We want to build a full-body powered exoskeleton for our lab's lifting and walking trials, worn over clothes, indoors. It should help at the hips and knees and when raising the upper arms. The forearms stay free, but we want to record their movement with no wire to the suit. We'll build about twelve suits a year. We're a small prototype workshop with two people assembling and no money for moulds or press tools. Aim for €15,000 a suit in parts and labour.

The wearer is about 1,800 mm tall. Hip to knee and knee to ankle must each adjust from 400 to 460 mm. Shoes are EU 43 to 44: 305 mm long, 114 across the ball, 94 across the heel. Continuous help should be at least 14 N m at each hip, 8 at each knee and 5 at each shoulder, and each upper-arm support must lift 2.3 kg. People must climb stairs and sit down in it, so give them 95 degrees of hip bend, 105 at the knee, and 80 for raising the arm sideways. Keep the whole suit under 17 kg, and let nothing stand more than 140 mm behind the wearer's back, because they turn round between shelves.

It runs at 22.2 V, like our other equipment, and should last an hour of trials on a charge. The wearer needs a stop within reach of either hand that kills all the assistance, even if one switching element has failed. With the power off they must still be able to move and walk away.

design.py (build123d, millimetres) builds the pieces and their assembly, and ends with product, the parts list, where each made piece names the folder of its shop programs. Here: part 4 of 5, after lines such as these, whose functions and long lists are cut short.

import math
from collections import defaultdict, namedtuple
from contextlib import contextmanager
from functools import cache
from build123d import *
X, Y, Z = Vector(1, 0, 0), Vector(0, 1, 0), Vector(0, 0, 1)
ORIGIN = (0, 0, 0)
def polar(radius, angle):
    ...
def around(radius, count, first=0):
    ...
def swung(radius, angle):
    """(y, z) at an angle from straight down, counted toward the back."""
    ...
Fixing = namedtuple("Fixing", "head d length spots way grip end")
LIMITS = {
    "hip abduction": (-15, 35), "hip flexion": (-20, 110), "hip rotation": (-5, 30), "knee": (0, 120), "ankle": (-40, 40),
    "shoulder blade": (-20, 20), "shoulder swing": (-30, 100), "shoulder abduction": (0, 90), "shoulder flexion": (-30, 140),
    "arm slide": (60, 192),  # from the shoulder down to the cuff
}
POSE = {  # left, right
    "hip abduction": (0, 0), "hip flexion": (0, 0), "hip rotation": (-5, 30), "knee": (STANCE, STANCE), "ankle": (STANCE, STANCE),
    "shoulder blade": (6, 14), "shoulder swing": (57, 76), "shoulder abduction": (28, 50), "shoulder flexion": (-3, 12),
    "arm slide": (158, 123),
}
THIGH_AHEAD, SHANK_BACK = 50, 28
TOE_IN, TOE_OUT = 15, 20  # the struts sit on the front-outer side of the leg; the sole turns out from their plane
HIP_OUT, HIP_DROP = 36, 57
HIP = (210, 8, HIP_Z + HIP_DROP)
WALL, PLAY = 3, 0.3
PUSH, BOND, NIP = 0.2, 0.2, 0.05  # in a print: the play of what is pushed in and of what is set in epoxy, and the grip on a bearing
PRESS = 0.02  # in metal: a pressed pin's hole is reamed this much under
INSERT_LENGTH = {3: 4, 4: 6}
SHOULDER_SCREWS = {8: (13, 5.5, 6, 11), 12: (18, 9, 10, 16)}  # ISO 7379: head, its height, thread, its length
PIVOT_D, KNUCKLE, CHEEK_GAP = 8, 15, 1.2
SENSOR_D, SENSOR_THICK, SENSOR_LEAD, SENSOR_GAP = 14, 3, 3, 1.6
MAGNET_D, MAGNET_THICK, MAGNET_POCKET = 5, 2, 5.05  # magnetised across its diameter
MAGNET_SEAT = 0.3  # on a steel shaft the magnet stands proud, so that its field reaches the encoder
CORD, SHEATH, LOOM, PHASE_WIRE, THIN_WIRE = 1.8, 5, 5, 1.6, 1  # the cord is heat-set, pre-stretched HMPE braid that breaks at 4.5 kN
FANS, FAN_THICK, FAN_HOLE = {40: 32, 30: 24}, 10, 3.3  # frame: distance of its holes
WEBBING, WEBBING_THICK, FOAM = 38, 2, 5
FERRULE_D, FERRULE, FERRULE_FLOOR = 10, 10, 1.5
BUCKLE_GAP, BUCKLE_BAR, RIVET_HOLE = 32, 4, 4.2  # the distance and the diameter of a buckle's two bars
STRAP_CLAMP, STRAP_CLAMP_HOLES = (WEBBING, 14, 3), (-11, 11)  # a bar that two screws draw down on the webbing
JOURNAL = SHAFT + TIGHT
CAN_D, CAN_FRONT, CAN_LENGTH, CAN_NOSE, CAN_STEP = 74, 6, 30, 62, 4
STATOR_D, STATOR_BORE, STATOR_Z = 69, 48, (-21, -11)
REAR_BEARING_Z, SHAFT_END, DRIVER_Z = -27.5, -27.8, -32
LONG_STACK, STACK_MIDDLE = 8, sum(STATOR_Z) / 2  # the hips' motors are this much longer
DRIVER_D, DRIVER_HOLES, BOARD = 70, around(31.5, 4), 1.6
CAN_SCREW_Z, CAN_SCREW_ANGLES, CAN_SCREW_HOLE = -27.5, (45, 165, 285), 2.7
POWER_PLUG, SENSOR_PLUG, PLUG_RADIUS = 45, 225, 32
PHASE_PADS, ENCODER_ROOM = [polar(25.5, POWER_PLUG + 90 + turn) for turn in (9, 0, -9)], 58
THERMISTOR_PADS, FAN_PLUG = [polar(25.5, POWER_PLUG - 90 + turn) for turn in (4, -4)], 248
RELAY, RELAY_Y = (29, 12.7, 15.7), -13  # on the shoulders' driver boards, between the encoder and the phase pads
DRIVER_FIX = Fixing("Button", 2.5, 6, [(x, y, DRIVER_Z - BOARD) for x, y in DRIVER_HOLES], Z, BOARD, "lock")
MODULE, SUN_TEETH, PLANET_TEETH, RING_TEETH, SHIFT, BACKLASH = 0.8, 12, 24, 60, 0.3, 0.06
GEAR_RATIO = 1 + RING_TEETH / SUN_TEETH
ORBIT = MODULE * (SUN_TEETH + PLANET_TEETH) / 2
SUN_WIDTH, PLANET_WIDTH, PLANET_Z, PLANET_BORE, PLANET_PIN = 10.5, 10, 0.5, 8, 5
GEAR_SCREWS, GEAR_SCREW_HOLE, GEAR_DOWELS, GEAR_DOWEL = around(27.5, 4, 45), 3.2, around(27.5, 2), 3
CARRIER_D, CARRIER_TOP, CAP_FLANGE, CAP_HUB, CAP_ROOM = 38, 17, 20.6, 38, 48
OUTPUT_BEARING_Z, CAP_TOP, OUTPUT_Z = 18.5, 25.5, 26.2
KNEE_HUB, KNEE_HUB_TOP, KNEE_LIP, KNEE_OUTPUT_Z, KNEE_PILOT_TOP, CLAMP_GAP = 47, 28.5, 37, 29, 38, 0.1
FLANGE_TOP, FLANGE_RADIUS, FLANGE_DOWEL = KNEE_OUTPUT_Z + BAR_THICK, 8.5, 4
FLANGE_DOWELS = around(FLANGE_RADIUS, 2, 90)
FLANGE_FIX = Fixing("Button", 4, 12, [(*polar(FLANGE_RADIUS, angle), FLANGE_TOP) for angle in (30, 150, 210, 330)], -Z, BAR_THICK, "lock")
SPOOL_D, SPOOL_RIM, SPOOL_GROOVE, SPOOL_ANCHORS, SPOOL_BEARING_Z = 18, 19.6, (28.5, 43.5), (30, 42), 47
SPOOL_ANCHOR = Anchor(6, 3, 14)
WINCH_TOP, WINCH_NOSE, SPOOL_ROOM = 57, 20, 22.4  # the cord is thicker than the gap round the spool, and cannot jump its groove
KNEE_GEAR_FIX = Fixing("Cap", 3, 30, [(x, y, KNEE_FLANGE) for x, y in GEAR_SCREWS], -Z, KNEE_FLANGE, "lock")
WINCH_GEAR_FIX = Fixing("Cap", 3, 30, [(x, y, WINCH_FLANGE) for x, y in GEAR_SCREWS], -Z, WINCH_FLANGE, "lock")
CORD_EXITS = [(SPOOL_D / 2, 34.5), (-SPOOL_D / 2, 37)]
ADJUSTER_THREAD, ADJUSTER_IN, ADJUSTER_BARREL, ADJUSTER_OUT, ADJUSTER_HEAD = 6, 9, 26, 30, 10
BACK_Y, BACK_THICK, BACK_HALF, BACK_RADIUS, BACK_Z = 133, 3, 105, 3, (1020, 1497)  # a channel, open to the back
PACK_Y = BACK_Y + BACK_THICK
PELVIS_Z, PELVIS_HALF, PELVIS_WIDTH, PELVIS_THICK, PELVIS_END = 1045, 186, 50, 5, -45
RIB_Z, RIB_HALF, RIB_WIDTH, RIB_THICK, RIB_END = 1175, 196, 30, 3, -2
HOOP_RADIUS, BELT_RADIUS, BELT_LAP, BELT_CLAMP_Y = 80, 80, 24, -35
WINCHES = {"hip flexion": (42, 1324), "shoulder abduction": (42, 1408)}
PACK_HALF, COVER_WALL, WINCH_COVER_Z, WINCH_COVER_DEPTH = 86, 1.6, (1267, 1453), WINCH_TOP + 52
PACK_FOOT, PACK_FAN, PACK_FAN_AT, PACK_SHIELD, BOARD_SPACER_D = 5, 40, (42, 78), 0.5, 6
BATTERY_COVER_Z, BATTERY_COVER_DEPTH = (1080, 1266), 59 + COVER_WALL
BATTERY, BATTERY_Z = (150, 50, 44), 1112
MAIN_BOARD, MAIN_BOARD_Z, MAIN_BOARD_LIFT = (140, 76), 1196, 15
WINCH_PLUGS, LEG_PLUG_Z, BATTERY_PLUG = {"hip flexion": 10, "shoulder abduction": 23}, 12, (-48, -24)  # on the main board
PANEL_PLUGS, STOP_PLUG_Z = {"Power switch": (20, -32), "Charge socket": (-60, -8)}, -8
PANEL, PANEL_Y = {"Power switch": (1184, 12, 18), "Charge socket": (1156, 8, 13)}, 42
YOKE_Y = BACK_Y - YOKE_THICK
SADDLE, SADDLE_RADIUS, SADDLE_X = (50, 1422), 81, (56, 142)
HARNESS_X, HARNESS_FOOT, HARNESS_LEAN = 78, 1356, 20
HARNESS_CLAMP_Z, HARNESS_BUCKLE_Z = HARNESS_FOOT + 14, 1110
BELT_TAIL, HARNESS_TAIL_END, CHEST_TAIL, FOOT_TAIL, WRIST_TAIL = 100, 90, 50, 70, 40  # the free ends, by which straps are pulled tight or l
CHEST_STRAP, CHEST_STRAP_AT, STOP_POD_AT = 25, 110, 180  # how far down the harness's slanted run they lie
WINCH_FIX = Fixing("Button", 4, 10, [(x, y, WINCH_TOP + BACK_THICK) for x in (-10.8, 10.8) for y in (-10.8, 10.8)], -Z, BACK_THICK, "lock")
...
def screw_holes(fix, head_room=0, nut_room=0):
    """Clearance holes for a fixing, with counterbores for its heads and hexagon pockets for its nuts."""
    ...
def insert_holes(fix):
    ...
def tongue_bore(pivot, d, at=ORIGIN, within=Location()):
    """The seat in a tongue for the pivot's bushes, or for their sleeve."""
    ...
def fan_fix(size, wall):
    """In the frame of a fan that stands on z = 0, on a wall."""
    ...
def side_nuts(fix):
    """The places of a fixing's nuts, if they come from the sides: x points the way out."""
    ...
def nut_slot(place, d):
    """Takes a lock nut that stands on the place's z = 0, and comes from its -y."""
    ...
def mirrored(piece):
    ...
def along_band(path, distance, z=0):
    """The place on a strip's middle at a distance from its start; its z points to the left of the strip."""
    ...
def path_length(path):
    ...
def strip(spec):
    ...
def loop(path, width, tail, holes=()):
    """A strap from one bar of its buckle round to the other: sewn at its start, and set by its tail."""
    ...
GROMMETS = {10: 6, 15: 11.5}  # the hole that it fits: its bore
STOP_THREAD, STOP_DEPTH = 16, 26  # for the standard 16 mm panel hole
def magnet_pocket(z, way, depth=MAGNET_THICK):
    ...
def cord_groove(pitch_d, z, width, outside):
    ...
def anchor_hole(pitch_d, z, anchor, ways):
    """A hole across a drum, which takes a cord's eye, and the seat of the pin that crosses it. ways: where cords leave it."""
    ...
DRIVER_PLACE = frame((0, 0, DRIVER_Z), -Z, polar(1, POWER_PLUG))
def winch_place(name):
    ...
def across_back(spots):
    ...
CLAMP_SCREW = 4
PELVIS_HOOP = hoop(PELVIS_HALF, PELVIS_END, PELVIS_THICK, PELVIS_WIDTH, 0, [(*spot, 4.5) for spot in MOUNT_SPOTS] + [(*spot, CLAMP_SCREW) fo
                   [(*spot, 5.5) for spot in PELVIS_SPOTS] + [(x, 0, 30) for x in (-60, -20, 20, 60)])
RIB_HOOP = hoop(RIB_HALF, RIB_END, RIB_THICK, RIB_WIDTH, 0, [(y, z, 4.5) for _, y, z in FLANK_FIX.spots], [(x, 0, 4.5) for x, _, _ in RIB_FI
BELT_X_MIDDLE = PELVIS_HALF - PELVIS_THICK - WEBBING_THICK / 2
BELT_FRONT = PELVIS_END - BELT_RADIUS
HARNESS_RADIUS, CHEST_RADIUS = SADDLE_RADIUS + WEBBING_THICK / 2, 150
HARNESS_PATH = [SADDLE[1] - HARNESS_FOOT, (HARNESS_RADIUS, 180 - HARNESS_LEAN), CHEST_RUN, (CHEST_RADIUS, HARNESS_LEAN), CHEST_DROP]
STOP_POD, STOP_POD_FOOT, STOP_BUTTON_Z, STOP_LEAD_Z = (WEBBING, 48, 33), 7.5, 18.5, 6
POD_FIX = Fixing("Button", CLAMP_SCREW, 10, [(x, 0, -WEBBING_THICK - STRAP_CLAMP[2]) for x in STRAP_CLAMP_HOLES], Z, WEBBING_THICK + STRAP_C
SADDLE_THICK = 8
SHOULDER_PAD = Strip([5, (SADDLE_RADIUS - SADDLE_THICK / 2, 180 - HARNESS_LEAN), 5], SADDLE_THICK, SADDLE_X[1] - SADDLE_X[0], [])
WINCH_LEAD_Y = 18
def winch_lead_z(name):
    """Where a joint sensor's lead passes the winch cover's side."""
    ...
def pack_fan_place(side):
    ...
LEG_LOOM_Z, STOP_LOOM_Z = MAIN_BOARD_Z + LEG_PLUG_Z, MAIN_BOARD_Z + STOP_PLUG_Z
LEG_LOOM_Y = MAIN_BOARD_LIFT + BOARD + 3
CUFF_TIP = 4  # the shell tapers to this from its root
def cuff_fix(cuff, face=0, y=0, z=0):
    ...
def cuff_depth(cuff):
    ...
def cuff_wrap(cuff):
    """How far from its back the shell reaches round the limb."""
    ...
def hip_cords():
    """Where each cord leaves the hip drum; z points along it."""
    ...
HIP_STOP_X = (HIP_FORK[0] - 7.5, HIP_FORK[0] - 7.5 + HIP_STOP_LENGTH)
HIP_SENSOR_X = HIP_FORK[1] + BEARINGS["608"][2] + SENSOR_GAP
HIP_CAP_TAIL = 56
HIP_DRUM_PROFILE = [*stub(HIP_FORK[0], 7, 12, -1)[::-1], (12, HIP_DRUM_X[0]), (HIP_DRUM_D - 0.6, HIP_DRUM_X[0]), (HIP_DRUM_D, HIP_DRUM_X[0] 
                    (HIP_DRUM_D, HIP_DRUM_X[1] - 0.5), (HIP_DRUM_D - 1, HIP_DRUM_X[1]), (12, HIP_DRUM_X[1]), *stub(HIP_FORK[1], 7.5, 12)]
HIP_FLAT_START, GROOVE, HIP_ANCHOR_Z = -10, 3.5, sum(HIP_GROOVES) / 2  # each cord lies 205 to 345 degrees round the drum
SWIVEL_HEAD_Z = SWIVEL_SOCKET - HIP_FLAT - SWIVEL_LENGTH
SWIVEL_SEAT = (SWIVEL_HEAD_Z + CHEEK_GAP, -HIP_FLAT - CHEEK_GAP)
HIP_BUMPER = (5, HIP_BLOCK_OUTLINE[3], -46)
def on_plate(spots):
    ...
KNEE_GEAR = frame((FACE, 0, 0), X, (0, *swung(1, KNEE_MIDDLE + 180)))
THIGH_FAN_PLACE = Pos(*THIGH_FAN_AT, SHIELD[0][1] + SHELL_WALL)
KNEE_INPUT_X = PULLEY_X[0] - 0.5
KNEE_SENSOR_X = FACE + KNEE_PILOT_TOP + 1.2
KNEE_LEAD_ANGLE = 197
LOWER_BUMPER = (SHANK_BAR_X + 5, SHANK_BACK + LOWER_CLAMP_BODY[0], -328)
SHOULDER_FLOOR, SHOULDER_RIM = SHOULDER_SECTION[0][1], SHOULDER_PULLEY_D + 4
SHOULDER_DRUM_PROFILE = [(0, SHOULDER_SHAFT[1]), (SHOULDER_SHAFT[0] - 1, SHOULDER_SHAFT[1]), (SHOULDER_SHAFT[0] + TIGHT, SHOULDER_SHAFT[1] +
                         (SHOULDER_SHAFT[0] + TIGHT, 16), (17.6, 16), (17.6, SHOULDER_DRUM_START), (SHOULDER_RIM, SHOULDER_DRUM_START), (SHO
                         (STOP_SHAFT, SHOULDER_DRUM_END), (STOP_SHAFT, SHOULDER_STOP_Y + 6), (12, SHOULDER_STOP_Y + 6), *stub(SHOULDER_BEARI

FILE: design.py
def make_shoulder_drum():
    """Turned about z."""
    with BuildPart() as part:
        turned(SHOULDER_DRUM_PROFILE)
        for z in SHOULDER_GROOVES:
            cord_groove(SHOULDER_PULLEY_D, z, GROOVE, SHOULDER_RIM)
        anchor_hole(SHOULDER_PULLEY_D, SHOULDER_ANCHOR_Y, SHOULDER_ANCHOR, (X, -X))
        bore("x", [(0, z) for z in WEDGE_PINS], WEDGE_PIN - PRESS, -20, 20)
        bore("x", (0, SHOULDER_STOP_Y), HARD_PIN - PRESS, -20, 20)
        magnet_pocket(SHOULDER_DRUM_PROFILE[-1][1], Z)
    return part.part


HANGING_TIP = (0, 113, -144)
HANGING_HEAD = [(-11, SHOULDER_END), (11, SHOULDER_END), (11, 108, 10), (-11, 108, 10)]
HANGING_WEB = [(SHOULDER_END + 1, -52), (107, -52), (121, -66, 4), (125, -108), (98, -108), (92, -70)]
HANGING_HOLLOW = (-8, 8, -31, -3, 2)
HANGING_EYES = ((104, -66), (110, -104))


@cache
def make_hanging_link_l():
    with BuildPart() as part:
        pad("z", outline(HANGING_HEAD), -58, 19, bevel=(0, 1.5))
        pad("x", outline(HANGING_WEB), -9, 5, bevel=(1, 1))
        for y, z in HANGING_EYES:
            pad("y", outline([(0, z), (19, z, 1), (19, z + 4, 1), (0, z + 18)]), y - 14, y + 14, bevel=(1, 1))
            bore("z", (11.5, y), 7, z, z + 18)
        boss("z", HANGING_TIP[:2], 30, HANGING_TIP[2], -106, bevel=(1.5, 1.5))
        bore("z", HANGING_TIP[:2], 10, HANGING_TIP[2], HANGING_TIP[2] + 7)
        pad("y", rect(STAY_X - STAY_EYE, 0, STAY_Z - STAY_EYE, STAY_Z + STAY_EYE, 3), STAY_END - STAY_GRIP, STAY_END + 3)
        bore("y", (STAY_X, STAY_Z), STAY_D + PLAY, SHOULDER_END, STAY_END + 0.5)
        cut("y", rect(*HANGING_HOLLOW), SHOULDER_END, SHOULDER_END + 14)
        screw_holes(HANGING_FIX, head_room=10)
    return part.part


def make_hanging_link_r():
    return mirrored(make_hanging_link_l())


def make_crosspiece():
    with BuildPart() as part:
        with BuildLine(Plane.YZ) as path:
            FilletPolyline((STAY_Y, STAY_TOP), (STAY_Y, STAY_Z), (STAY_END, STAY_Z), radius=STAY_RADIUS)
        with BuildSketch(Plane((0, STAY_Y, STAY_TOP))):
            Circle(STAY_D / 2)
        sweep(path=path.line)
    return part.part


@cache
def make_wedge_link_l():
    (root, _), gap, half, (pin, radius) = WEDGE_SECTIONS, ARM_PIVOT.tongue / 2 + CHEEK_GAP, ARM_PIVOT.length / 2, ARM_STOP
    (x, y, z), (_, _, thread, run), pins = ARM_PIVOT_AT, SHOULDER_SCREWS[PIVOT_D], [(at, 0) for at in WEDGE_PINS]
    with BuildPart() as part:
        loft([Pos(0, at, 0) * PLANES["y"] * outline(corners) for at, corners in WEDGE_SECTIONS.items()])
        cut("x", rect(-70, root, WEDGE_TOP, 30), x - half, x + half)
        cut("x", outline([(-70, -40), (y + 36, -40), (y + ARM_KNUCKLE + 1.6, z + 4), (y + ARM_KNUCKLE + 1.6, 30), (-70, 30)]), x - gap, x + gap)
        cut("x", rect(-70, y + ARM_KNUCKLE + 1.6, z + ARM_KNUCKLE, 30, WEDGE_FILLET), x - half, x)  # the inner cheek's top is blunt
        shaft, depth = frame((0, root, 0), Y, Z), root - SHOULDER_SHAFT[1] + 0.4
        seat(shaft, SHOULDER_SHAFT[0] + PLAY, depth)
        cut(shaft, teardrop(SHOULDER_SHAFT[0] + PLAY), -depth, 0)
        bore("x", pins[0], WEDGE_PIN + PUSH, x - half, 12)
        cut("x", hull(*((WEDGE_PINS[1] + shift, 0, (WEDGE_PIN + PUSH) / 2) for shift in (-PLAY, PLAY))), x - half, 12)  # the far pin has a slot
        bore("x", pins, 2.4, 12, 24)  # a punch drives the pins out
        bore("x", (y, z), PIVOT_D + PUSH, x - half, x + half)
        bore("x", (y, z), thread + 0.4, x + half, x + half + run + 4)
        bore("x", (y + radius, z), pin, x - half, x + half)
        bore("x", (y + radius, z), pin - 1, x + half, 24)
        nut_slot(frame((x + half, y, z), X, Y), thread)
    return part.part


def make_wedge_link_r():
    return mirrored(make_wedge_link_l())


@cache
def make_arm_link_l():
    """The origin is on the flexion axis. The notch in its rim limits the range."""
    half, corner, (pin, radius), (back, forward) = ARM_LINK_THICK / 2, ARM_LINK_HALF - 4, ARM_STOP, ARM_PIVOT.limits
    beside, inner = math.degrees(math.asin(pin / 2 / radius)), half - ARM_PIVOT.tongue
    with BuildPart() as part:
        pad("x", hull((0, 0, ARM_KNUCKLE), (-corner, -32, 4), (-corner, ARM_LINK_END + 4, 4), (corner, ARM_LINK_END + 4, 4), (corner, -32, 4)), inner, half)
        cut("y", outline([(inner, -ARM_KNUCKLE), (inner, ARM_LINK_END), (-half, ARM_LINK_END), (-half, ARM_OUTLINE[0][1] + 2)]), -ARM_LINK_HALF, ARM_LINK_HALF)
        bore("x", ARM_HOLES, ARM_HOLE, -half, half)
        screw_holes(ARM_FIX)
        tongue_bore(ARM_PIVOT, PIVOT_D + 2, (ARM_EYE_X, 0, 0))
        cut("x", sector(radius - pin / 2 - PLAY, 2 * radius, back - beside, forward + beside), inner, half)
    return part.part


def make_arm_link_r():
    return mirrored(make_arm_link_l())


ARM_WING = [(-20, -48), (-40, -48, 3), (-42, -84), (-56, -84, 3), (-56, -116, 3), (-20, -116)]
ARM_WING_BLOCK = (-56, -44, -116, -84, 3)
ARM_TIP_HOLLOW = [(-20, ARM_LINK_END - 4), (-24, -199), (-12, -217), (12, -217), (25, -206), (30, -147)]  # in base and plate
ARM_BASE_HOLLOW = [(23, -74), (44, -83), (55, -99), (50, -140), (23, -140)]


@cache
def make_arm_base_l():
    half, (low, high) = ARM_LINK_THICK / 2, CARRIAGE_Z
    with BuildPart() as part:
        pad("x", outline(ARM_OUTLINE), ARM_BASE_X, half, bevel=(1.5, 0))
        pad("x", outline(ARM_WING), ARM_BASE_X, ARM_BASE_X + 6)
        pad("x", rect(*ARM_WING_BLOCK), ARM_BASE_X, ARM_BASE_X + 12, bevel=(0, 1))
        pad("x", [rect(-11, 11, low - 7, low), rect(-11, 11, high, high + 4)], RAIL_X - RAIL[1] + 1, ARM_BASE_X)  # they stop the carriage
        cut("x", rect(-(RAIL[0] + PLAY) / 2, (RAIL[0] + PLAY) / 2, low, high), ARM_BASE_X, RAIL_X)
        cut("x", rect(-ARM_LINK_HALF - PLAY, ARM_LINK_HALF + PLAY, ARM_LINK_END - PLAY, 0), -half, half)
        cut("x", outline(ARM_BASE_HOLLOW), ARM_BASE_X + WALL, half)
        cut("x", outline(ARM_TIP_HOLLOW + [(23, ARM_LINK_END - 5)]), RAIL_X + WALL, half)
        boss("x", on_plate(ARM_FIX.spots)[-1], 14, RAIL_X, half)
        screw_holes(ARM_FIX)
    return part.part


def make_arm_base_r():
    return mirrored(make_arm_base_l())


ARM_PLATE_HOLLOW = ARM_TIP_HOLLOW + [(50, -140), (55, -99), (44, -83), (19, -71), (19, -62), (5.5, -62), (5.5, -134), (19, -134), (19, ARM_LINK_END - 4)]
ARM_PLATE_POCKET = [(-19, -62), (-25, -77), (-25, -103), (-19, -123), (-19, -134), (-5.5, -134), (-5.5, -62)]
ARM_PLATE_STEP = (-30, 30, -58, -22)


@cache
def make_arm_plate_l():
    half = ARM_LINK_THICK / 2
    with BuildPart() as part:
        pad("x", outline(ARM_OUTLINE), half, ARM_FACE, bevel=(0, 1.8))
        cut("x", [outline(ARM_PLATE_HOLLOW), outline(ARM_PLATE_POCKET)], half, ARM_FACE - WALL)
        cut("x", rect(*ARM_PLATE_STEP), ARM_FACE - 5, ARM_FACE)
        bore("x", ARM_HOLES, ARM_HOLE, half, ARM_FACE)
        boss("x", on_plate(ARM_FIX.spots)[-1], 14, half, ARM_FACE - WALL)
        insert_holes(ARM_FIX)
    return part.part


def make_arm_plate_r():
    return mirrored(make_arm_plate_l())


# ================================================================ wrist module

WRIST_POSTS = [(x, y) for x, y, _ in WRIST_FIX.spots]
WRIST_LIGHT, WRIST_PILOT = (14.5, 0), (1.8, 8)
BAND_Z, USB_Z = 2.4, WRIST_BOARD_Z + BOARD + 1.6
USB_WAY = (-6.5, 6.5, USB_Z - 3.5, USB_Z + 3.5, 1)  # takes the overmould of a USB-C plug, 12.35 x 6.5


def wrist_outline(margin=0):
    return rect(-WRIST[0] / 2 - margin, WRIST[0] / 2 + margin, -WRIST[1] / 2 - margin, WRIST[1] / 2 + margin, 3 + margin)


def make_wrist_case():
    with BuildPart() as part:
        pad("z", wrist_outline(), 0, WRIST_SEAM, bevel=(0.8, 0))
        cut("z", wrist_outline(-WRIST_WALL), WRIST_FLOOR, WRIST_SEAM)
        boss("z", WRIST_POSTS + [(-x, y) for x, y in WRIST_POSTS], 6, WRIST_FLOOR, WRIST_BOARD_Z)
        for x, y in WRIST_POSTS:
            drilled(Pos(x, y, WRIST_BOARD_Z), *WRIST_PILOT)
        cut("y", rect(-WRIST_BAND / 2, WRIST_BAND / 2, BAND_Z - WEBBING_THICK / 2, BAND_Z + WEBBING_THICK / 2), -30, 30)
        cut("y", rect(*USB_WAY), -30, -WRIST_BOARD[1] / 2)
    return part.part


def make_wrist_lid():
    with BuildPart() as part:
        pad("z", wrist_outline(), WRIST_SEAM, WRIST[2], bevel=(0, 1))
        cut("z", wrist_outline(-WRIST_WALL), WRIST_SEAM, WRIST[2] - WRIST_WALL)
        boss("z", WRIST_POSTS, 7.4, WRIST_BOARD_Z + BOARD, WRIST[2] - 1)
        cut("y", rect(*USB_WAY), -30, -WRIST_BOARD[1] / 2)
        cut("z", rect(4, 5.2, -30, 30), WRIST[2] - 0.6, WRIST[2])
        bore("z", WRIST_LIGHT, 3, WRIST_SEAM, WRIST[2])
        screw_holes(WRIST_FIX, head_room=4)
    return part.part


def make_wrist_board():
    with BuildPart() as part:
        pad("z", rect(-WRIST_BOARD[0] / 2, WRIST_BOARD[0] / 2, -WRIST_BOARD[1] / 2, WRIST_BOARD[1] / 2), 0, BOARD)
        bore("z", WRIST_POSTS, 2.7, 0, BOARD)
    return part.part


WRIST_STRAP = loop([21 - BUCKLE_GAP / 2, (WRIST_HALF - 21, 90), WRIST_DEPTH - WRIST_HALF + 21 - 10, (10, 90), 2 * WRIST_HALF - 20, (10, 90),
                    WRIST_DEPTH - WRIST_HALF + 21 - 10, (WRIST_HALF - 21, 90), 21 - BUCKLE_GAP / 2], WRIST_BAND, WRIST_TAIL)


def make_wrist_band():
    return strip(WRIST_STRAP)


# ================================================================ links, joints and steps of assembly

PLACES, BODIES, STANDARD = defaultdict(list), defaultdict(list), {}
JOINS, JOINTS, STOPS, COUPLES, DRIVES, CABLES, TOOLS, WORN, ORDER = ([] for _ in range(9))
BENCH = [ORDER]
HERE = Location()
SIDES, POLES = {1: "L", -1: "R"}, {1: "red silicone", -1: "black silicone"}
WORN_JOINT = {"holds_by": "load"}
MOVED_FIRST = {  # the wearer unfolds the arms before these go through their range
    "shoulder blade": {"shoulder swing": 10, "shoulder abduction": 70}, "shoulder abduction": {"shoulder swing": 20, "arm slide": 174},
    "shoulder flexion": {"shoulder swing": -20, "shoulder abduction": 45, "arm slide": 137}, "arm slide": {"shoulder swing": 0, "shoulder abduction": 88},
}
STEEL_DENSITY = 0.00785  # g in a cubic mm
SCREW_STANDARDS = {"Cap": "ISO4762 M", "Button": "ISO7380 M", "Tapping": "TAPPING "}


def listed(vector):
    return [round(value, 5) + 0 for value in vector]


class Link:
    """A frame on a body. It is given for the left side; side -1 mirrors all that is put on it."""

    def __init__(self, body, place=HERE, side=1):
        self.body, self.place, self.side = body, place, side

    def point(self, at):
        x, y, z = (self.place * Pos(Vector(at))).position
        return Vector(self.side * x, y, z)

    def way(self, way):
        return (self.point(Vector(way).normalized() * 100) - self.point(ORIGIN)) / 100

    def world(self, place, even="x"):
        """even: the piece's own axis along which it is the same to both sides."""
        there = self.moved(place)
        across, way = (there.way(axis) * (self.side if name == even else 1) for name, axis in (("x", X), ("z", Z)))
        return frame(there.point(ORIGIN), way, across)

    def moved(self, place):
        return Link(self.body, self.place * place, self.side)

    def unit(self, place, even="x"):
        """The frame of a unit that is the same on both sides."""
        return Link(self.body, self.world(place, even))

    def bearing_of(self, point):
        """The angle about z at which a point of the world lies."""
        return math.degrees(math.atan2(*((point - self.point(ORIGIN)).dot(self.way(axis)) for axis in (Y, X))))

    def named(self, name):
        return f"{name} {SIDES[self.side]}"

    def hinge(self, name, body, at, axis, angle=0, **words):
        JOINTS.append({"name": name, "type": "hinge", "on": self.body, "moves": body, "at": listed(self.point(at)), "axis": listed(self.way(axis) * self.side), **words})
        return Link(body, self.place * Location(Vector(at), Vector(axis), angle), self.side)

    def joint(self, name, body, at, axis, offset=0, **words):
        """One of the wearer's axes, in its pose."""
        return self.hinge(self.named(name), self.named(body), at, axis, POSE[name][self.side < 0] + offset, **self.span(name), **words)

    def slide(self, name, body, start, way, **words):
        at = Vector(start) + way * POSE[name][self.side < 0]
        JOINTS.append({"name": self.named(name), "type": "slide", "on": self.body, "moves": self.named(body), "at": listed(self.point(at)), "axis": listed(self.way(way)),
                       **self.span(name), **words})
        return Link(self.named(body), self.place * Pos(at), self.side)

    def span(self, name):
        """A joint's range from its pose, and the joints that move before it."""
        first = {self.named(other): to - POSE[other][self.side < 0] for other, to in MOVED_FIRST.get(name, {}).items()}
        return {"range": [limit - POSE[name][self.side < 0] for limit in LIMITS[name]], **({"after": first} if first else {})}

    def lay(self, piece, place=HERE, even="x", **joins):
        PLACES[piece].append(self.world(place, even))
        copy = f"{piece}-{len(PLACES[piece])}"
        BODIES[self.body].append(copy)
        JOINS.extend([copy, other, how] for how, other in joins.items())
        return copy

    def step(self, copies, come=None, travel=0):
        """come: the way the copies come from, a list of moves from their place outward, or the word for what is laid in place."""
        if isinstance(come, list):
            way = {"path": [listed(self.way(move) * move.length) for move in come]}
        else:
            way = {} if come is None else {"in_place": come} if isinstance(come, str) else {"from": listed(self.way(come)), "travel": travel}
        BENCH[-1].append({"put": copies, **way})
        return copies

    def put(self, piece, place=HERE, come=None, travel=0, even="x", **joins):
        return self.step([self.lay(piece, place, even, **joins)], come, travel)[0]

    def fit(self, piece, place, travel, **joins):
        """Puts a round piece in along its own z."""
        return self.moved(place).put(piece, HERE, Z if travel > 0 else -Z, abs(travel), **joins)

    @contextmanager
    def group(self, name, come, travel):
        BENCH.append([])
        yield
        steps, name = BENCH.pop(), f"{name} {len(ORDER)}"
        ORDER.append({"group": name, "steps": steps})
        self.step(["@" + name], come, travel)

    def via(self, at, way):
        return [self.body, listed(self.point(at)), listed(self.way(way))]


def standard(piece, bought):
    STANDARD[piece] = {"bought": bought}
    return piece


def screws(link, fix, nuts=None):
    """nuts: the places of nuts that come from the side, each from its +x."""
    kind = f"Nylon patch {fix.head.lower()}" if fix.end == "lock" else fix.head
    piece = standard(f"{kind} screw {'' if fix.end == 'pilot' else 'M'}{fix.d}x{fix.length}", f"{SCREW_STANDARDS[fix.head]}{fix.d}x{fix.length}")
    if fix.end == "nut":
        nut = standard(f"Lock nut M{fix.d}", f"ISO10511 M{fix.d}")
        for place in nuts or ():
            link.moved(place).put(nut, HERE, X, 15)
        if not nuts:
            link.step([link.lay(nut, frame(spot, fix.way) * Pos(0, 0, fix.grip)) for spot in fix.spots], fix.way, 15)
    return link.step([link.lay(piece, frame(spot, -fix.way)) for spot in fix.spots], -fix.way, fix.length + 10)


def washers(link, fix):
    link.step([link.lay(standard(f"Washer M{fix.d}", f"ISO7089 M{fix.d}"), frame(spot, fix.way)) for spot in fix.spots], -fix.way, 10)


def inserts(link, fix, holder):
    piece = standard(f"Insert M{fix.d}", f"INSERT M{fix.d}x{INSERT_LENGTH[fix.d]}")
    # they are melted into their holes, not pressed cold
    link.step([link.lay(piece, frame(spot, -fix.way) * Pos(0, 0, -fix.grip), press=holder) for spot in fix.spots], -fix.way, 12)


def dowel(link, d, length, place, travel=1, **joins):
    return link.fit(standard(f"Dowel {d}x{length}", f"ISO2338 {d}x{length}"), place, math.copysign(length + 10, travel), **joins)


def hard_pin(link, d, length, place, travel=1, **joins):
    """A pin that stops a joint, carries a planet or anchors a cord."""
    piece = f"Hardened pin {d}x{length}"
    STANDARD[piece] = bought(f"hardened dowel pin ISO 8734 {d} x {length}", "steel", "steel", round(math.pi / 4 * d * d * length * STEEL_DENSITY, 1))
    return link.fit(piece, place, math.copysign(length + 10, travel), **joins)


def anchor_pin(link, anchor, z, drum):
    """The pin across a drum that a cord's eye is spliced round."""
    hard_pin(link, anchor.pin, anchor.length, frame((0, -anchor.length / 2, z), Y), 1, press=drum)


def spring_pin(link, d, length, place, fork):
    """A stop pin that a punch drives out again."""
    piece = f"Spring pin {d}x{length}"
    STANDARD[piece] = bought(f"spring pin ISO 8752 {d} x {length}", "spring steel", "blackened steel", round(0.5 * d * d * length * STEEL_DENSITY, 1))
    return link.fit(piece, place, length + 10, press=fork)


def rivet(link, grip, at, way):
    link.put(standard(f"Rivet 4x{grip}", f"RIVET 4x{grip}"), frame(at, way), way, 15)


def bumper(link, at, way, holder):
    link.fit(standard("Bumper", "FOOT 10x3"), frame(at, -way), -10, glue=holder)


def magnet(link, z, way, shaft, depth=MAGNET_THICK):
    link.fit(standard("Sensor magnet", f"MAGNET {MAGNET_D}x{MAGNET_THICK}"), frame((0, 0, z), way) * Pos(0, 0, -depth), 10, glue=shaft)


def rings(size, fixed, place, turning, travel):
    """Brings up a bearing, and gives its outer and its inner ring."""
    pieces = [f"Bearing {size} {ring} ring" for ring in ("outer", "inner")]
    if size.isdigit():
        pieces = [standard(piece, f"BEARING {size}") for piece in pieces]
    there = fixed.moved(place)
    return there.step([there.lay(pieces[0]), Link(turning, there.place, there.side).lay(pieces[1])], Z if travel > 0 else -Z, abs(travel))


def bearing(size, fixed, housing, place, turning, travel):
    """Presses a bearing into its seat, and gives its inner ring."""
    outer, inner = rings(size, fixed, place, turning, travel)
    press(housing, outer)
    return inner


def bearing_on(size, fixed, shaft, place, turning, travel):
    """Presses a bearing on to its shaft, and gives its outer ring."""
    outer, inner = rings(size, fixed, place, turning, travel)
    press(shaft, inner)
    return outer


def press(piece, *others):
    JOINS.extend([other, piece, "press"] for other in others)


def bushes(link, d, place, ends, tongue):
    for z, way in zip(ends, (-Z, Z)):
        link.fit(f"Flanged bush {d}", place * frame((0, 0, z), way), 14, press=tongue)


def pivot_bushes(link, pivot, tongue, at=ORIGIN):
    bushes(link, PIVOT_D, frame(at, pivot.axis), (-pivot.tongue / 2, pivot.tongue / 2), tongue)


def pivot_sleeve(link, pivot, tongue, at=ORIGIN):
    pivot_bushes(link, pivot, link.fit("Pivot sleeve", frame(at, pivot.axis), pivot.tongue + 5, glue=tongue), at)


def stops(link, name, one, other):
    STOPS.extend({"joint": link.named(name), "at": limit - POSE[name][link.side < 0], "between": [other, one]} for limit in LIMITS[name])


def pivot_screw(link, pivot, at=ORIGIN, slot=None):
    """slot: the way from which a captive nut comes."""
    thread = SHOULDER_SCREWS[PIVOT_D][2]
    link.put(standard(f"Lock nut M{thread}", f"ISO10511 M{thread}"), frame(Vector(at) - pivot.axis * pivot.length / 2, -pivot.axis, slot), slot or -pivot.axis, 18 if slot else 40)
    link.fit(f"Shoulder screw {PIVOT_D}x{pivot.length}", frame(at, pivot.axis) * Pos(0, 0, pivot.length / 2), pivot.length + 15)


def sheath_end(link, cord, stop, holder):
    """Sets the ferrule that takes a sheath's thrust, and gives the last of the sheath's way."""
    link.fit("Sheath ferrule", cord * Pos(0, 0, stop), 15, glue=holder)
    return [link.moved(cord).via((0, 0, stop + out), -Z) for out in (FERRULE + 3, FERRULE_FLOOR)]


def cable(d, finish, *through):
    CABLES.append({"d": d, "finish": finish, "through": list(through)})


def strap_loop(link, piece, place, come, width=WEBBING, **joins):
    """place: its buckle's, with x along the strap and y into the loop."""
    buckle = link.put(f"Buckle {width}", place, come, 20, even="z")
    return link.put(piece, place * Pos(BUCKLE_GAP / 2, 0, 0), "threaded", even="z", sew=buckle, **joins)


def strap_clamp(link, place, into):
    """Squeezes the webbing that lies on the place's z = 0. into: the length of thread under it."""
    there, grip = link.moved(place), WEBBING_THICK + STRAP_CLAMP[2]
    there.put("Strap clamp", Pos(0, 0, WEBBING_THICK), Z, 10)
    screws(there, Fixing("Button", CLAMP_SCREW, grip + into, [(x, 0, grip) for x in STRAP_CLAMP_HOLES], -Z, grip, "lock"))


def cuff_on(link, limb, cuff, at):
    there, depth = link.moved(Pos(at)), cuff_depth(cuff)
    with there.group(f"{limb} cuff", -X, 30):
        shell = there.put(f"{limb} cuff", even="y")
        there.put(f"{limb} liner", Pos(-cuff_wrap(cuff), WEBBING_THICK + CUFF_TIP + FOAM / 2 - cuff.half, 0), -X, 20, even="z", glue=shell)
        if cuff == ARM_CUFF:
            strap = strap_loop(there, f"{limb} strap", Pos(-depth / 2, WEBBING_THICK / 2 - cuff.half, 0), -Y)
            under = there.put("Arm trough", HERE, -Z, TROUGH_WIDTH, even="y", glue=strap)
            there.put("Trough liner", HERE, X, 20, even="y", glue=under)
        else:
            strap_loop(there, f"{limb} strap", frame((WEBBING_THICK / 2 - depth, 0, 0), Z, -Y), -X)
    screws(there, cuff_fix(cuff))


# ================================================================ drives

MOTOR = "frameless BLDC motor 69 x 10, 24 V, 0.74 N m rated, 2.1 N m peak, with thermistor"
LONG_MOTOR = "frameless BLDC motor 69 x 18, 24 V, 1.3 N m rated, 3.8 N m peak, with thermistor"
# Rated and peak torque in N m, and degrees a second. A winch with its cords passes on 76 % of the motor's torque, the knee's belt and gear 85 %.
# The hip's driver keeps the peak to what cord and swivel bear. The rated torques hold with the motors on metal and the fans running.
RATINGS = {"hip flexion": (16.4, 26, 200), "knee": (9, 26, 300), "shoulder abduction": (6, 15, 120)}
PLUG_Z = DRIVER_Z - BOARD - 3


def motor(link, joint, name, shaft_piece, toward, spin=0):
    """Builds a motor whose power plug points toward a place. Gives its front's and its back's frame, its rotor's, its shaft and its can."""
    longer = LONG_STACK if joint == "hip flexion" else 0
    sized = lambda piece: f"Long {piece.lower()}" if longer else piece
    link = link.moved(Rot(0, 0, 90 * round((link.bearing_of(toward) - POWER_PLUG) / 90)))
    rear, rotor = link.moved(Pos(0, 0, -longer)), link.hinge(f"{name} rotor", f"{name} rotor", ORIGIN, Z, spin)
    can = link.put(sized("Motor can"))
    front = bearing("688", link, can, Pos(0, 0, -CAN_FRONT), rotor.body, -35 - longer)
    shaft = rotor.fit(sized(shaft_piece), HERE, 35 + longer)
    hub = rotor.fit(sized("Rotor hub"), HERE, -35 - longer, press=shaft)
    stator, magnets = link.step([link.lay(sized("Motor stator"), glue=can), rotor.lay(sized("Motor rotor"), glue=hub)], -Z, 35 + longer)
    magnet(rotor, SHAFT_END - longer, -Z, shaft, MAGNET_SEAT)
    with rear.group("end plate", -Z, 15):
        press(shaft, front, bearing("688", rear, rear.put("Motor end plate"), Pos(0, 0, REAR_BEARING_Z), rotor.body, 10))
    for angle in CAN_SCREW_ANGLES:
        screws(rear, Fixing("Button", 2.5, 6, [(*polar(CAN_D / 2, angle), CAN_SCREW_Z)], -Vector(polar(1, angle)), 2.5, "lock"))
    if joint == "shoulder abduction":
        with rear.group("driver board", -Z, 15):  # its relay is soldered and bonded on beforehand
            board = rear.put("Driver board", DRIVER_PLACE)
            rear.fit("Shorting relay", DRIVER_PLACE * Pos(0, RELAY_Y, BOARD), 15, glue=board)
    else:
        rear.fit("Driver board", DRIVER_PLACE, 15)
    screws(rear, DRIVER_FIX)
    for wire, pads in ((PHASE_WIRE, PHASE_PADS), (THIN_WIRE, THERMISTOR_PADS)):
        for x, y in pads:
            cable(wire, "black silicone", rear.via((x, y, STATOR_Z[0] - 3), -Z), rear.via((x, y, DRIVER_Z), -Z))
    rated, peak, speed = RATINGS[joint]
    DRIVES.append({"joint": name, "by": [stator, magnets], "rated": rated, "peak": peak, "speed": speed})
    return link, rear, rotor, shaft, can

def planetary(link, output, turns, pieces, seat_copy, sun_joint, sun, end_bearing_z=None):
    """Builds the gear on its seat, round its sun. output: the carrier's frame; turns: its joint, and the sense of that about z;
    pieces: its carrier, cap and bearing, and the flange that clamps the bearing, if it has one.
    All that is pressed goes together on the bench, before the planets go on."""
    (joint, sense), (carrier_piece, cap_piece, size, flange) = turns, pieces
    angle = link.bearing_of(output.point(X))
    for spot in GEAR_DOWELS:
        dowel(link, GEAR_DOWEL, 28 if flange else 24, Pos(*spot, -4), press=seat_copy)
    ring = link.fit("Ring gear", HERE, 30)
    with link.group("carrier", Z, 30):
        cap = link.put(cap_piece)
        inner = bearing(size, link, cap, Pos(0, 0, OUTPUT_BEARING_Z), output.body, -20 if flange else 20)
        if flange:
            link.fit(flange, HERE, -15)
        carrier = output.fit(carrier_piece, HERE, -50, press=inner)
        if end_bearing_z:
            bearing_on("608", link, carrier, Pos(0, 0, end_bearing_z), output.body, 15)
        for k, spot in enumerate(around(ORBIT, 3)):
            hard_pin(output, PLANET_PIN, 16, Pos(*spot, CARRIER_TOP - 16), -1, press=carrier)
            spin = (angle + 120 * k) * (1 - RING_TEETH / PLANET_TEETH) - angle
            planet = output.hinge(f"{joint} planet {k + 1}", f"{joint} planet {k + 1}", (*spot, PLANET_Z), Z, spin)
            with planet.group("planet", -Z, 15):
                wheel = planet.put("Planet gear")
                planet.fit("Planet bush", HERE, 15, press=wheel)
            COUPLES.append({"follows": planet.body, "drive": joint, "ratio": -sense * RING_TEETH / PLANET_TEETH, "between": [wheel, ring], "planet": True})
    COUPLES.append({"follows": sun_joint, "drive": joint, "ratio": sense * GEAR_RATIO, "between": [sun, wheel], "planet": True})
    return carrier, cap


def pulley(link, piece, teeth, z, travel, shaft):
    wheel = link.fit(piece, Pos(0, 0, z), travel, glue=shaft)  # with retaining compound, which locks the set screw too
    screw = standard(f"Set screw M{SET_SCREW}x{SET_SCREW_LENGTH}", f"ISO4026 M{SET_SCREW}x{SET_SCREW_LENGTH}")
    link.fit(screw, frame((JOURNAL / 2 + SET_SCREW_LENGTH, 0, z + SET_SCREW_Z[teeth]), X), 22)
    return wheel


def sun_spin(carrier_angle):
    return GEAR_RATIO * carrier_angle + 180 / SUN_TEETH


def plug(link, angle, way=1, out=0):
    """The mouth of a plug on a driver board; way 1 leads out of it."""
    return link.via((*polar(PLUG_RADIUS + out, angle), PLUG_Z), Vector(polar(way, angle)))


def fan(link, size, wall, side, drive, *way):
    """Screws a fan on its wall. side: where its leads leave it; way: their way to the driver board, as (link, place, direction)."""
    link.put(f"Fan {size}", HERE, Z, 12)
    screws(link, fan_fix(size, wall), side_nuts(fan_fix(size, wall)))
    for pole, finish in POLES.items():
        start = link.via(side * size / 2 + Z * (FAN_THICK - 2 + 0.6 * pole), side)
        cable(THIN_WIRE, finish, start, *(on.via(Vector(at) + Z * 0.6 * pole, heading) for on, at, heading in way), plug(drive, FAN_PLUG + 1.1 * pole, -1, 6), plug(drive, FAN_PLUG + 1.1 * pole, -1))


PACK_MIDDLE = sum(z for _, z in WINCHES.values()) / 2
MAIN_PLUG_Y = PACK_Y + LEG_LOOM_Y


def winch(back, joint):
    """Gives the winch's spool, its upper and lower cord's frames, the way of its sensor lead from the cover to the driver, and the driver's frame."""
    name, (x, z) = back.named(joint), WINCHES[joint]
    link = back.unit(winch_place(joint), "y")
    with back.group("winch", Y, 30):
        drive, rear, rotor, sun, can = motor(link, joint, name, "Sun shaft", back.point((0, 0, PACK_MIDDLE)), sun_spin(0))
        spool = drive.hinge(f"{name} winch", f"{name} winch", ORIGIN, Z)
        carrier, _ = planetary(drive, spool, (spool.body, 1), ("Winch carrier", "Gear cap", "6804", None), can, rotor.body, sun, SPOOL_BEARING_Z)
        for at in SPOOL_ANCHORS:
            anchor_pin(spool, SPOOL_ANCHOR, at, carrier)
        link.fit("Spool housing", HERE, 40)
        screws(link, WINCH_GEAR_FIX)
        exits = [link.moved(frame((WINCH_NOSE, *spot), X)) for spot in CORD_EXITS[::back.side]]
        for way_out in exits:
            way_out.fit("Cord adjuster", HERE, 20)
    screws(link, WINCH_FIX)
    up = math.copysign(1, z - PACK_MIDDLE)
    lane, plug_x, top = (6.5, PACK_Y + (11 if up > 0 else 25)), WINCH_PLUGS[joint], MAIN_BOARD_Z + MAIN_BOARD[1] / 2
    cable(LOOM, "black rubber", plug(rear, POWER_PLUG), back.via((lane[0], PACK_Y + WINCH_TOP + 20 - up, PACK_MIDDLE + up * lane[0]), -Y),
          back.via((lane[0], lane[1] + 18, PACK_MIDDLE + up * lane[0]), -Y), back.via((*lane, PACK_MIDDLE + up * lane[0] - 18), -Z),
          back.via((*lane, top + 44), -Z), back.via((plug_x, MAIN_PLUG_Y, top), -Z))
    corner, lead_z = x + 31, winch_lead_z(joint)
    lead = [back.via((BACK_HALF + 4, PACK_Y + WINCH_LEAD_Y, lead_z), -X), back.via((corner + 11, PACK_Y + WINCH_LEAD_Y, lead_z), -X),
            back.via((corner, PACK_Y + WINCH_LEAD_Y + 11, lead_z), Y), back.via((corner, PACK_Y + WINCH_TOP + 25, lead_z), Y), plug(rear, SENSOR_PLUG, -1)]
    return spool, exits, lead, rear


def cords(back, joint, pack, pulley_d, routes):
    """Two cords from a winch to its drum. routes: for each, its sheath's way from the winch on, and its own end on the drum."""
    spool, exits = pack[:2]
    for way_out, (route, end) in zip(exits, routes):
        sheath = [way_out.via((0, 0, ADJUSTER_OUT + out), Z) for out in (3, ADJUSTER_HEAD + 3, ADJUSTER_HEAD + 10)] + route
        cable(SHEATH, "black plastic", *sheath)
        cable(CORD, "grey plastic", Link(spool.body, way_out.place).via((0, 0, -WINCH_NOSE), Z), *sheath, end)
    COUPLES.append({"follows": spool.body, "drive": back.named(joint), "ratio": back.side * pulley_d / SPOOL_D, "cable": True})


# ================================================================ back


def hoop_place(half, end, z, spec, inside=0):
    return frame((half - inside - spec.thickness / 2, end, z), Z, Y)


def build_frame(back):
    plate = back.put("Back plate", Pos(0, BACK_Y, 0))
    pelvis = back.put("Pelvis hoop", hoop_place(PELVIS_HALF, PELVIS_END, PELVIS_Z, PELVIS_HOOP), -Y, 30)
    screws(back, PELVIS_FIX)
    back.put("Rib hoop", hoop_place(RIB_HALF, RIB_END, RIB_Z, RIB_HOOP), -Y, 30)
    screws(back, RIB_FIX)
    back.put("Shoulder yoke", Pos(0, YOKE_Y, 0), -Y, 30)
    screws(back, YOKE_FIX)
    return plate, pelvis


HARNESS = frame((HARNESS_X, SADDLE[0] + HARNESS_RADIUS, HARNESS_FOOT), X, Z)


def on_chest(down):
    """A place on the outer face of the harness's slanted run: y points up the strap."""
    return HARNESS * along_band(HARNESS_PATH, path_length(HARNESS_PATH[:2]) + down) * frame((0, 0, -WEBBING_THICK / 2), -Z, -Y)


def chest_middle():
    """The place of the chest strap's buckle."""
    there = Link("", on_chest(CHEST_STRAP_AT))
    return frame(there.point((0, 0, WEBBING_THICK / 2)) - X * HARNESS_X, there.way(Y), X)


def build_harness(back, waist_buckle, chest_buckle):
    belt = back.put("Belt strap", frame((BELT_X_MIDDLE, PELVIS_END + BELT_LAP, PELVIS_Z), Z, -Y), "threaded", even="z", sew=waist_buckle)
    strap_clamp(back, frame((PELVIS_HALF - PELVIS_THICK, BELT_CLAMP_Y, PELVIS_Z), -X, Z), PELVIS_THICK)
    front = frame((HARNESS_X, BELT_FRONT - WEBBING_THICK, HARNESS_BUCKLE_Z), X, -Z)
    buckle = back.put(f"Buckle {WEBBING}", front, -Y, 20, even="z")
    back.put("Harness tail", front * Pos(BUCKLE_GAP / 2, 0, 0), "threaded", even="z", sew=belt)
    JOINS.append([BODIES[back.body][-1], buckle, "sew"])
    strap = back.put("Harness strap", HARNESS, "threaded", even="z", sew=buckle)
    strap_clamp(back, frame((HARNESS_X, BACK_Y, HARNESS_CLAMP_Z), -Y), BACK_THICK)
    JOINS.append([back.put("Chest strap", chest_middle() * Pos(BUCKLE_GAP / 2, 0, 0), "threaded", even="z", sew=strap), chest_buckle, "sew"])
    pad_place = frame((sum(SADDLE_X) / 2, SADDLE[0] + SADDLE_RADIUS - SADDLE_THICK / 2, SADDLE[1] - SHOULDER_PAD.path[0]), X, Z)
    WORN.extend([belt, strap, back.put("Shoulder pad", pad_place, X, 120, even="z", glue=strap)])


def build_stop(back, plate):
    """The stop button on the harness, and its four-core lead, which is tied along the top of the rib hoop."""
    pod, end, top = back.moved(on_chest(STOP_POD_AT)), STOP_POD[1] / 2, RIB_Z + RIB_WIDTH / 2 + LOOM / 2 + 0.1
    panel = pod.moved(frame((0, end, STOP_BUTTON_Z), Y))
    with pod.group("stop pod", Z, 20):
        inserts(pod, POD_FIX, pod.put("Stop pod"))
        panel.fit("Stop button", HERE, STOP_DEPTH + 10)
        pod.put("Stop button nut", frame((0, end - SHELL_WALL, STOP_BUTTON_Z), -Y), [-Y * (STOP_DEPTH + 2), -Z * STOP_POD[2]])
        pod.put("Strain relief", frame((0, -end, STOP_LEAD_Z), -Y), -Z, 15)
    strap_clamp(pod, frame(ORIGIN, -Z), POD_FIX.length - POD_FIX.grip)
    for u, v in around(1.2, 4, 45):
        cable(THIN_WIRE, "red silicone", panel.via((4 * u, -4 * v, -STOP_DEPTH), -Z), pod.via((u, SHELL_WALL + 3 - end, STOP_LEAD_Z + v), -Y))
    back.put("Cable clip", frame((PACK_HALF + 7, PACK_Y, STOP_LOOM_Z), Y), Y, 10, glue=plate)
    corner = Vector(RIB_HALF - HOOP_RADIUS, BACK_Y - HOOP_RADIUS, top)
    cable(LOOM, "black rubber", pod.via((0, SHELL_WALL + 3 - end, STOP_LEAD_Z), -Y), pod.via((0, -end - 15, STOP_LEAD_Z), -Y),
          back.via((HARNESS_X + 30, BELT_FRONT, top + 26), (1, 0.2, -0.3)), back.via((170, -70, top + 4), (0.7, 1, -0.1)),
          back.via((RIB_HALF - 3, RIB_END, top), Y), back.via(corner + X * (HOOP_RADIUS - 3), Y), back.via(corner + polar(HOOP_RADIUS - 2, 45), (-1, 1, 0)),
          back.via((BACK_HALF + 4, MAIN_PLUG_Y, STOP_LOOM_Z), -X), back.via((MAIN_BOARD[0] / 2, MAIN_PLUG_Y, STOP_LOOM_Z), -X))


def build_pack(back, plate, drivers):
    """Battery, main board, power switch, charge socket, and the two covers. drivers: for each side, the one that feeds its fan."""
    on_plate_back, cover_y = Pos(0, PACK_Y, 0), PACK_Y + BATTERY_COVER_DEPTH
    back.put("Pack shield", on_plate_back, Y, 20, glue=plate)
    back.put("Battery tray", on_plate_back, Y, 20)
    screws(back, TRAY_FIX)
    back.put("Battery", Pos(0, PACK_Y + WALL, BATTERY_Z), Y, 40)
    back.step([back.lay("Board spacer", frame((x, PACK_Y, z), Y)) for x, z in across_back(MAIN_BOARD_FIX.spots)], Y, 10)
    board = back.moved(frame((0, PACK_Y + MAIN_BOARD_LIFT, MAIN_BOARD_Z), Y, -X))
    board.put("Main board", HERE, Z, 20)
    washers(back, MAIN_BOARD_FIX)
    screws(back, MAIN_BOARD_FIX)
    with back.group("battery cover", Y, 70):
        cover = back.put("Battery cover", on_plate_back)
        back.put("Battery pad", Pos(0, cover_y - COVER_WALL, BATTERY_Z), -Y, 70, glue=cover)
        for piece, (z, _, depth) in PANEL.items():
            panel, (u, v) = back.moved(frame((PACK_HALF, PACK_Y + PANEL_Y, z), X, Z)), PANEL_PLUGS[piece]
            panel.fit(piece, HERE, depth + 10)
            panel.put(f"{piece} nut", frame((0, 0, -COVER_WALL), -Z), -Z, depth + 5)
            for pole, finish in POLES.items():
                cable(1.4, finish, panel.via((1.5 * pole, 0, -depth), -Z), board.via((u - 1.25 * pole, v, 14), -Z), board.via((u - 1.25 * pole, v, BOARD), -Z))
    screws(back, BATTERY_COVER_FIX)
    with back.group("winch cover", Y, WINCH_COVER_DEPTH + 10):
        back.put("Winch cover", on_plate_back)
        for side, driver in drivers.items():
            there = Link(back.body, on_plate_back * pack_fan_place(1), side)
            fan(there, PACK_FAN, COVER_WALL, X, driver, (there, (PACK_FAN / 2 + 7, 15, FAN_THICK), (0, 1, 0.4)))
    screws(back, WINCH_COVER_FIX)
    for pole, finish in POLES.items():
        u, v = BATTERY_PLUG[0] + 3.6 * pole, BATTERY_PLUG[1]
        cable(3.5, finish, back.via((-u, PACK_Y + 44, BATTERY_Z + BATTERY[2] / 2), Z), board.via((u, v - 15, 34), Y), board.via((u, v, 19), -Z), board.via((u, v, BOARD), -Z))


# ================================================================ leg


def build_hip(back, plate, pack):
    """Gives the thigh's frame, and the way of the leg's loom as far as the thigh."""
    flank, fixed = back.moved(Pos(FLANK)), back.moved(Pos(HIP))
    with flank.group("flank", X, 20):
        block = flank.put(back.named("Flank block"))
        inserts(flank, FLANK_FIX, block)
        for (x, y, _, end), hole in zip(FLANK_BARRELS, GROMMETS):
            flank.fit(f"Grommet {hole}", frame((x, y, end), -Z), 12, press=block)
    screws(flank, FLANK_FIX)
    with fixed.group("hip mount", X, 10):
        mount = fixed.put(back.named("Hip mount"))
        inserts(fixed, MOUNT_FIX, mount)
    screws(fixed, MOUNT_FIX)
    tongue = fixed.joint("hip abduction", "hip", HIP_PIVOT_AT, HIP_PIVOT.axis, **WORN_JOINT)
    hip = tongue.moved(Pos(HIP_OUT, -HIP_PIVOT_AT[1], -HIP_DROP))
    flexed = hip.joint("hip flexion", "hip drum", ORIGIN, -X)
    turning = flexed.moved(PLANES["x"])
    thigh = flexed.joint("hip rotation", "thigh", ORIGIN, Z, -TOE_IN, **WORN_JOINT)
    with hip.group("hip", (1, 0, -1), 50):
        bracket = hip.put(back.named("Hip bracket"))
        pivot_sleeve(tongue, HIP_PIVOT, bracket)
        dowel(hip, 4, 16, frame((HIP_FORK[1] - 8, *HIP_CAP_DOWEL), X), glue=bracket)
        ends = [sheath_end(hip, cord, HIP_CORD_STOP, bracket) for cord in hip_cords()]
        with hip.group("hip drum", X, 60):
            drum = turning.put("Hip drum")
            stop = hard_pin(turning, HARD_PIN, HIP_STOP_LENGTH, Pos(*polar(*HIP_STOP), HIP_STOP_X[0]), press=drum)
            hard_pin(turning, HIP_ANCHOR.pin, HIP_ANCHOR.length, Pos(0, HIP_ANCHOR_RADIUS, HIP_DRUM_X[0]), -1, press=drum)
            inner, outer = (bearing_on("608", hip, drum, frame((x, 0, 0), way), flexed.body, 15) for x, way in zip(HIP_FORK, (-X, X)))
            magnet(turning, HIP_DRUM_PROFILE[-1][1], Z, drum)
        with hip.group("hip cap", X, 20):
            cap = hip.put(back.named("Hip cap"))
            hip.fit("Angle sensor", frame((HIP_SENSOR_X, 0, 0), X), -20, glue=cap)
            inserts(hip, HIP_CAP_FIX, cap)
        press(bracket, inner)
        press(cap, outer)
        screws(hip, HIP_CAP_FIX)
    stops(back, "hip flexion", stop, bracket)
    pivot_screw(fixed, HIP_PIVOT, HIP_PIVOT_AT)
    stops(back, "hip abduction", mount, bracket)
    pins = [hard_pin(flexed, HARD_PIN, SWIVEL_PIN_LENGTH, frame((0, y, SWIVEL_PIN_DEPTH - HIP_FLAT), -Z), press=drum) for y in (-SWIVEL_PIN_RADIUS, SWIVEL_PIN_RADIUS)]
    with thigh.group("hip block", -Z, 25):
        block = thigh.put(back.named("Hip block"))
        bushes(thigh, SWIVEL_D, HERE, SWIVEL_SEAT, thigh.fit("Swivel sleeve", HERE, 55, glue=block))
        bumper(thigh, HIP_BUMPER, Y, block)
    flexed.fit(f"Shoulder screw {SWIVEL_D}x{SWIVEL_LENGTH}", frame((0, 0, SWIVEL_HEAD_Z), -Z), 95)
    stops(back, "hip rotation", pins[0], block)

    routes, (x, y, _, end) = [], FLANK_BARRELS[1]
    for beside, cord, last in zip(FLANK_SHEATHS, hip_cords(), ends):
        sheath = [flank.via((x - 22, y + 44 + beside, FLANK_TOP + 44 - 2 * beside), (0.7, -0.8, -0.5)), flank.via((x, y + beside, FLANK_TOP - 2), -Z),
                  flank.via((x, y + beside, end - 8), -Z), *last]
        routes.append((sheath, flexed.moved(cord).via(ORIGIN, -Z)))
    cords(back, "hip flexion", pack, HIP_PULLEY_D, routes)
    lead_x, (x, y, _, end) = HIP_SENSOR_X + SENSOR_THICK / 2, FLANK_BARRELS[0]
    cable(SENSOR_LEAD, "black rubber", hip.via((lead_x, SENSOR_D / 2, 0), Y), hip.via((lead_x, HIP_CAP_TAIL - 2, 0), Y), hip.via((16, HIP_CAP_TAIL + 8, 28), (-0.3, -0.6, 1)),
          flank.via((x, y, end - 8), Z), flank.via((x, y, FLANK_TOP - 2), Z), flank.via((x - 24, y + 42, FLANK_TOP + 26), (-0.6, 1, 0.1)), *pack[2])
    back.put("Cable clip", frame((PACK_HALF + 7, PACK_Y, LEG_LOOM_Z), Y), Y, 10, glue=plate)
    # The loom hangs in a loop behind the hip, which lets the hip bend with the thigh at its longest
    loom = [back.via((MAIN_BOARD[0] / 2, MAIN_PLUG_Y, LEG_LOOM_Z), X), back.via((BACK_HALF + 4, MAIN_PLUG_Y, LEG_LOOM_Z), X), back.via((150, 170, 1150), (0.1, 0.2, -1)),
            back.via((156, 160, 980), (0.1, -0.3, -1)), hip.via((-52, 68, -88), (0.4, -1, 0)), thigh.via((5, -16, -88), (1, 0, -0.1))]
    return thigh, loom


def build_knee(thigh, loom):
    """Gives the shank's frame."""
    knee, name = thigh.moved(Pos(KNEE_AT)), thigh.named("knee")
    shank = knee.joint("knee", "shank", ORIGIN, X)
    gear = knee.unit(KNEE_GEAR, "y")
    angle = gear.bearing_of(shank.point(Y * 100))
    output = Link(shank.body, gear.place * Rot(0, 0, angle))
    sun_link = gear.hinge(f"{name} sun", f"{name} sun", ORIGIN, Z, sun_spin(angle))
    with thigh.group("thigh", -Z, 60):
        plate = knee.put("Thigh plate")
        sun = sun_link.fit("Sun shaft", HERE, 35, press=bearing("688", knee, plate, frame((-2.5, 0, 0), X), sun_link.body, -12))
        large = pulley(sun_link, "Knee pulley", KNEE_TEETH, PULLEY_X[0] - FACE, -30, sun)
        outer = bearing_on("688", knee, sun, frame((KNEE_INPUT_X, 0, 0), -X), sun_link.body, 15)
        carrier, cap = planetary(gear, output, (name, thigh.side), ("Knee carrier", "Knee cap", "crossed roller", "Bearing flange"), plate, sun_link.body, sun)
        screws(gear, KNEE_GEAR_FIX)
        for spot in FLANGE_DOWELS:
            dowel(output, FLANGE_DOWEL, 12, Pos(*spot, FLANGE_TOP - 12), press=carrier)
        magnet(output, KNEE_PILOT_TOP, Z, carrier)
        output.fit("Bearing spacer", HERE, 20)
        shank_plate = shank.put("Shank plate", Pos(SHANK_PLATE_X, 0, 0), X, 25)
        screws(output, FLANGE_FIX)
        with knee.group("knee motor", X, 35):
            _, drive, rotor, shaft, _ = motor(knee.unit(frame((FACE, 0, MOTOR_Z), -X, Z)), "knee", name, "Motor shaft", knee.point((0, 100, MOTOR_Z + 100)))
            small = pulley(rotor, "Motor pulley", MOTOR_TEETH, FACE - PULLEY_X[1], 30, shaft)
        washers(knee, MOTOR_FIX)
        screws(knee, MOTOR_FIX)
        belt = knee.put("Knee belt", Pos(BELT_X + BELT_WIDTH / 2, 0, 0), "wound")  # it is laid over the pulleys with the motor slid down
        COUPLES.append({"follows": rotor.body, "drive": sun_link.body, "between": [small, large], "belt": belt})
        knee.put("Knee inner half", HERE, -X, 65, even="y", press=outer)
        with knee.group("knee outer half", X, 50):
            half = knee.put(thigh.named("Knee outer half"))
            knee.fit("Angle sensor", frame((KNEE_SENSOR_X, 0, 0), X), -25, glue=half)
            inserts(knee, KNEE_FIX, half)
        screws(knee, KNEE_FIX)
        knee.put("Belt guard", HERE, -X, 30, even="y")
        screws(knee, GUARD_FIX)
        with knee.group("thigh clamp", -X, 30):
            clamp = knee.put(thigh.named("Thigh clamp"))
            inserts(knee, cuff_fix(THIGH_CUFF, CLAMP_X, z=THIGH_CUFF_Z), clamp)
        knee.step([knee.lay("Strut spacer", frame((-FACE, y, z), -X)) for y, z in on_plate(THIGH_BOLT_FIX.spots)], -X, 35)
        knee.put("Thigh bar", Pos(-KNEE_AT[0], 0, 0), Z, 200)
        screws(knee, THIGH_BOLT_FIX)
        with knee.group("thigh housing", X, 45):
            knee.put(thigh.named("Thigh housing"))
            fan(knee.moved(THIGH_FAN_PLACE), THIGH_FAN, SHELL_WALL, X, drive, (knee, (SHIELD_X + 3, -12, SHIELD[0][1] + 28), (0, -0.5, 1)),
                (knee, (SHIELD_X + 3, -24, MOTOR_Z - 46), Z))
        knee.put("Strain relief", Pos(*THIGH_LOOM_IN, SHIELD_TOP), X, 15)
        with knee.group("thigh lid", X, 20):
            inserts(knee, LID_FIX, knee.put(thigh.named("Thigh lid")))
        screws(knee, LID_FIX)
        screws(knee, LID_FRONT_FIX)
    screws(thigh, HIP_BLOCK_FIX)
    cuff_on(knee, "Thigh", THIGH_CUFF, (CLAMP_X, 0, THIGH_CUFF_Z))
    stops(thigh, "knee", cap, shank_plate)

    x, y = THIGH_LOOM_IN
    cable(LOOM, "black rubber", *loom, knee.via((x, y, SHIELD_TOP + 15), -Z), knee.via((x, y, SHIELD_TOP - 5), -Z), plug(drive, POWER_PLUG, -1))
    lead = knee.moved(frame((KNEE_SENSOR_X + SENSOR_THICK / 2, 0, 0), (0, *swung(1, KNEE_LEAD_ANGLE))))
    cable(SENSOR_LEAD, "black rubber", lead.via((0, 0, SENSOR_D / 2), Z), lead.via((0, 0, 38), Z), knee.via((32, -11, 58), (-0.6, 0.1, 1)),
          knee.via((*KNEE_LEAD, KNEE_ARM[1] - 8), Z), knee.via((*KNEE_LEAD, SHIELD[0][1] + 4), Z), knee.via((x + 1, -24, MOTOR_Z - 42), (0, -0.2, 1)), plug(drive, SENSOR_PLUG, -1))
    return shank


def build_shank(shank):
    """Gives the ankle's frame and its fork."""
    shank.put(shank.named("Knee link"), HERE, (0, *swung(1, -48)), 60)
    shank.put(shank.named("Knee block"), HERE, X, 10)
    screws(shank, KNEE_LINK_FIX)
    with shank.group("shank clamp", -Z, 125):
        inserts(shank, cuff_fix(SHANK_CUFF, SHANK_CLAMP_X[0], SHANK_BACK, SHANK_CUFF_Z), shank.put(shank.named("Shank clamp")))
    shank.step([shank.lay("Strut spacer", frame((SHANK_PLATE_X - FACE, y, z), -X)) for y, z in on_plate(SHANK_BOLT_FIX.spots)], -X, 45)
    shank.put("Shank bar", Pos(SHANK_BAR_X, SHANK_BACK, 0), -Z, 115)
    screws(shank, SHANK_BOLT_FIX)
    clamp = shank.put(shank.named("Lower clamp"), HERE, -Z, 180)
    screws(shank, LOWER_CLAMP_FIX)
    bumper(shank, LOWER_BUMPER, -Y, clamp)
    ankle = shank.moved(Pos(ANKLE_AT))
    fork = ankle.put(shank.named("Ankle bracket"), HERE, -Z, 80)
    screws(ankle, ANKLE_FIX)
    ankle.put("Ankle buffer", Pos(ANKLE_HALF + BUFFER_THICK / 2, 0, 0), X, 10, glue=fork)
    cuff_on(shank, "Shank", SHANK_CUFF, (SHANK_CLAMP_X[0], SHANK_BACK, SHANK_CUFF_Z))
    return ankle, fork


def foot_loop(foot, piece, plate):
    y, x, _, _, height = FOOT_STRAPS[piece]
    strap_loop(foot, piece, frame((x, y, height), Y, X), Z, glue=plate)  # it is bonded on while open, before plate or pad covers it
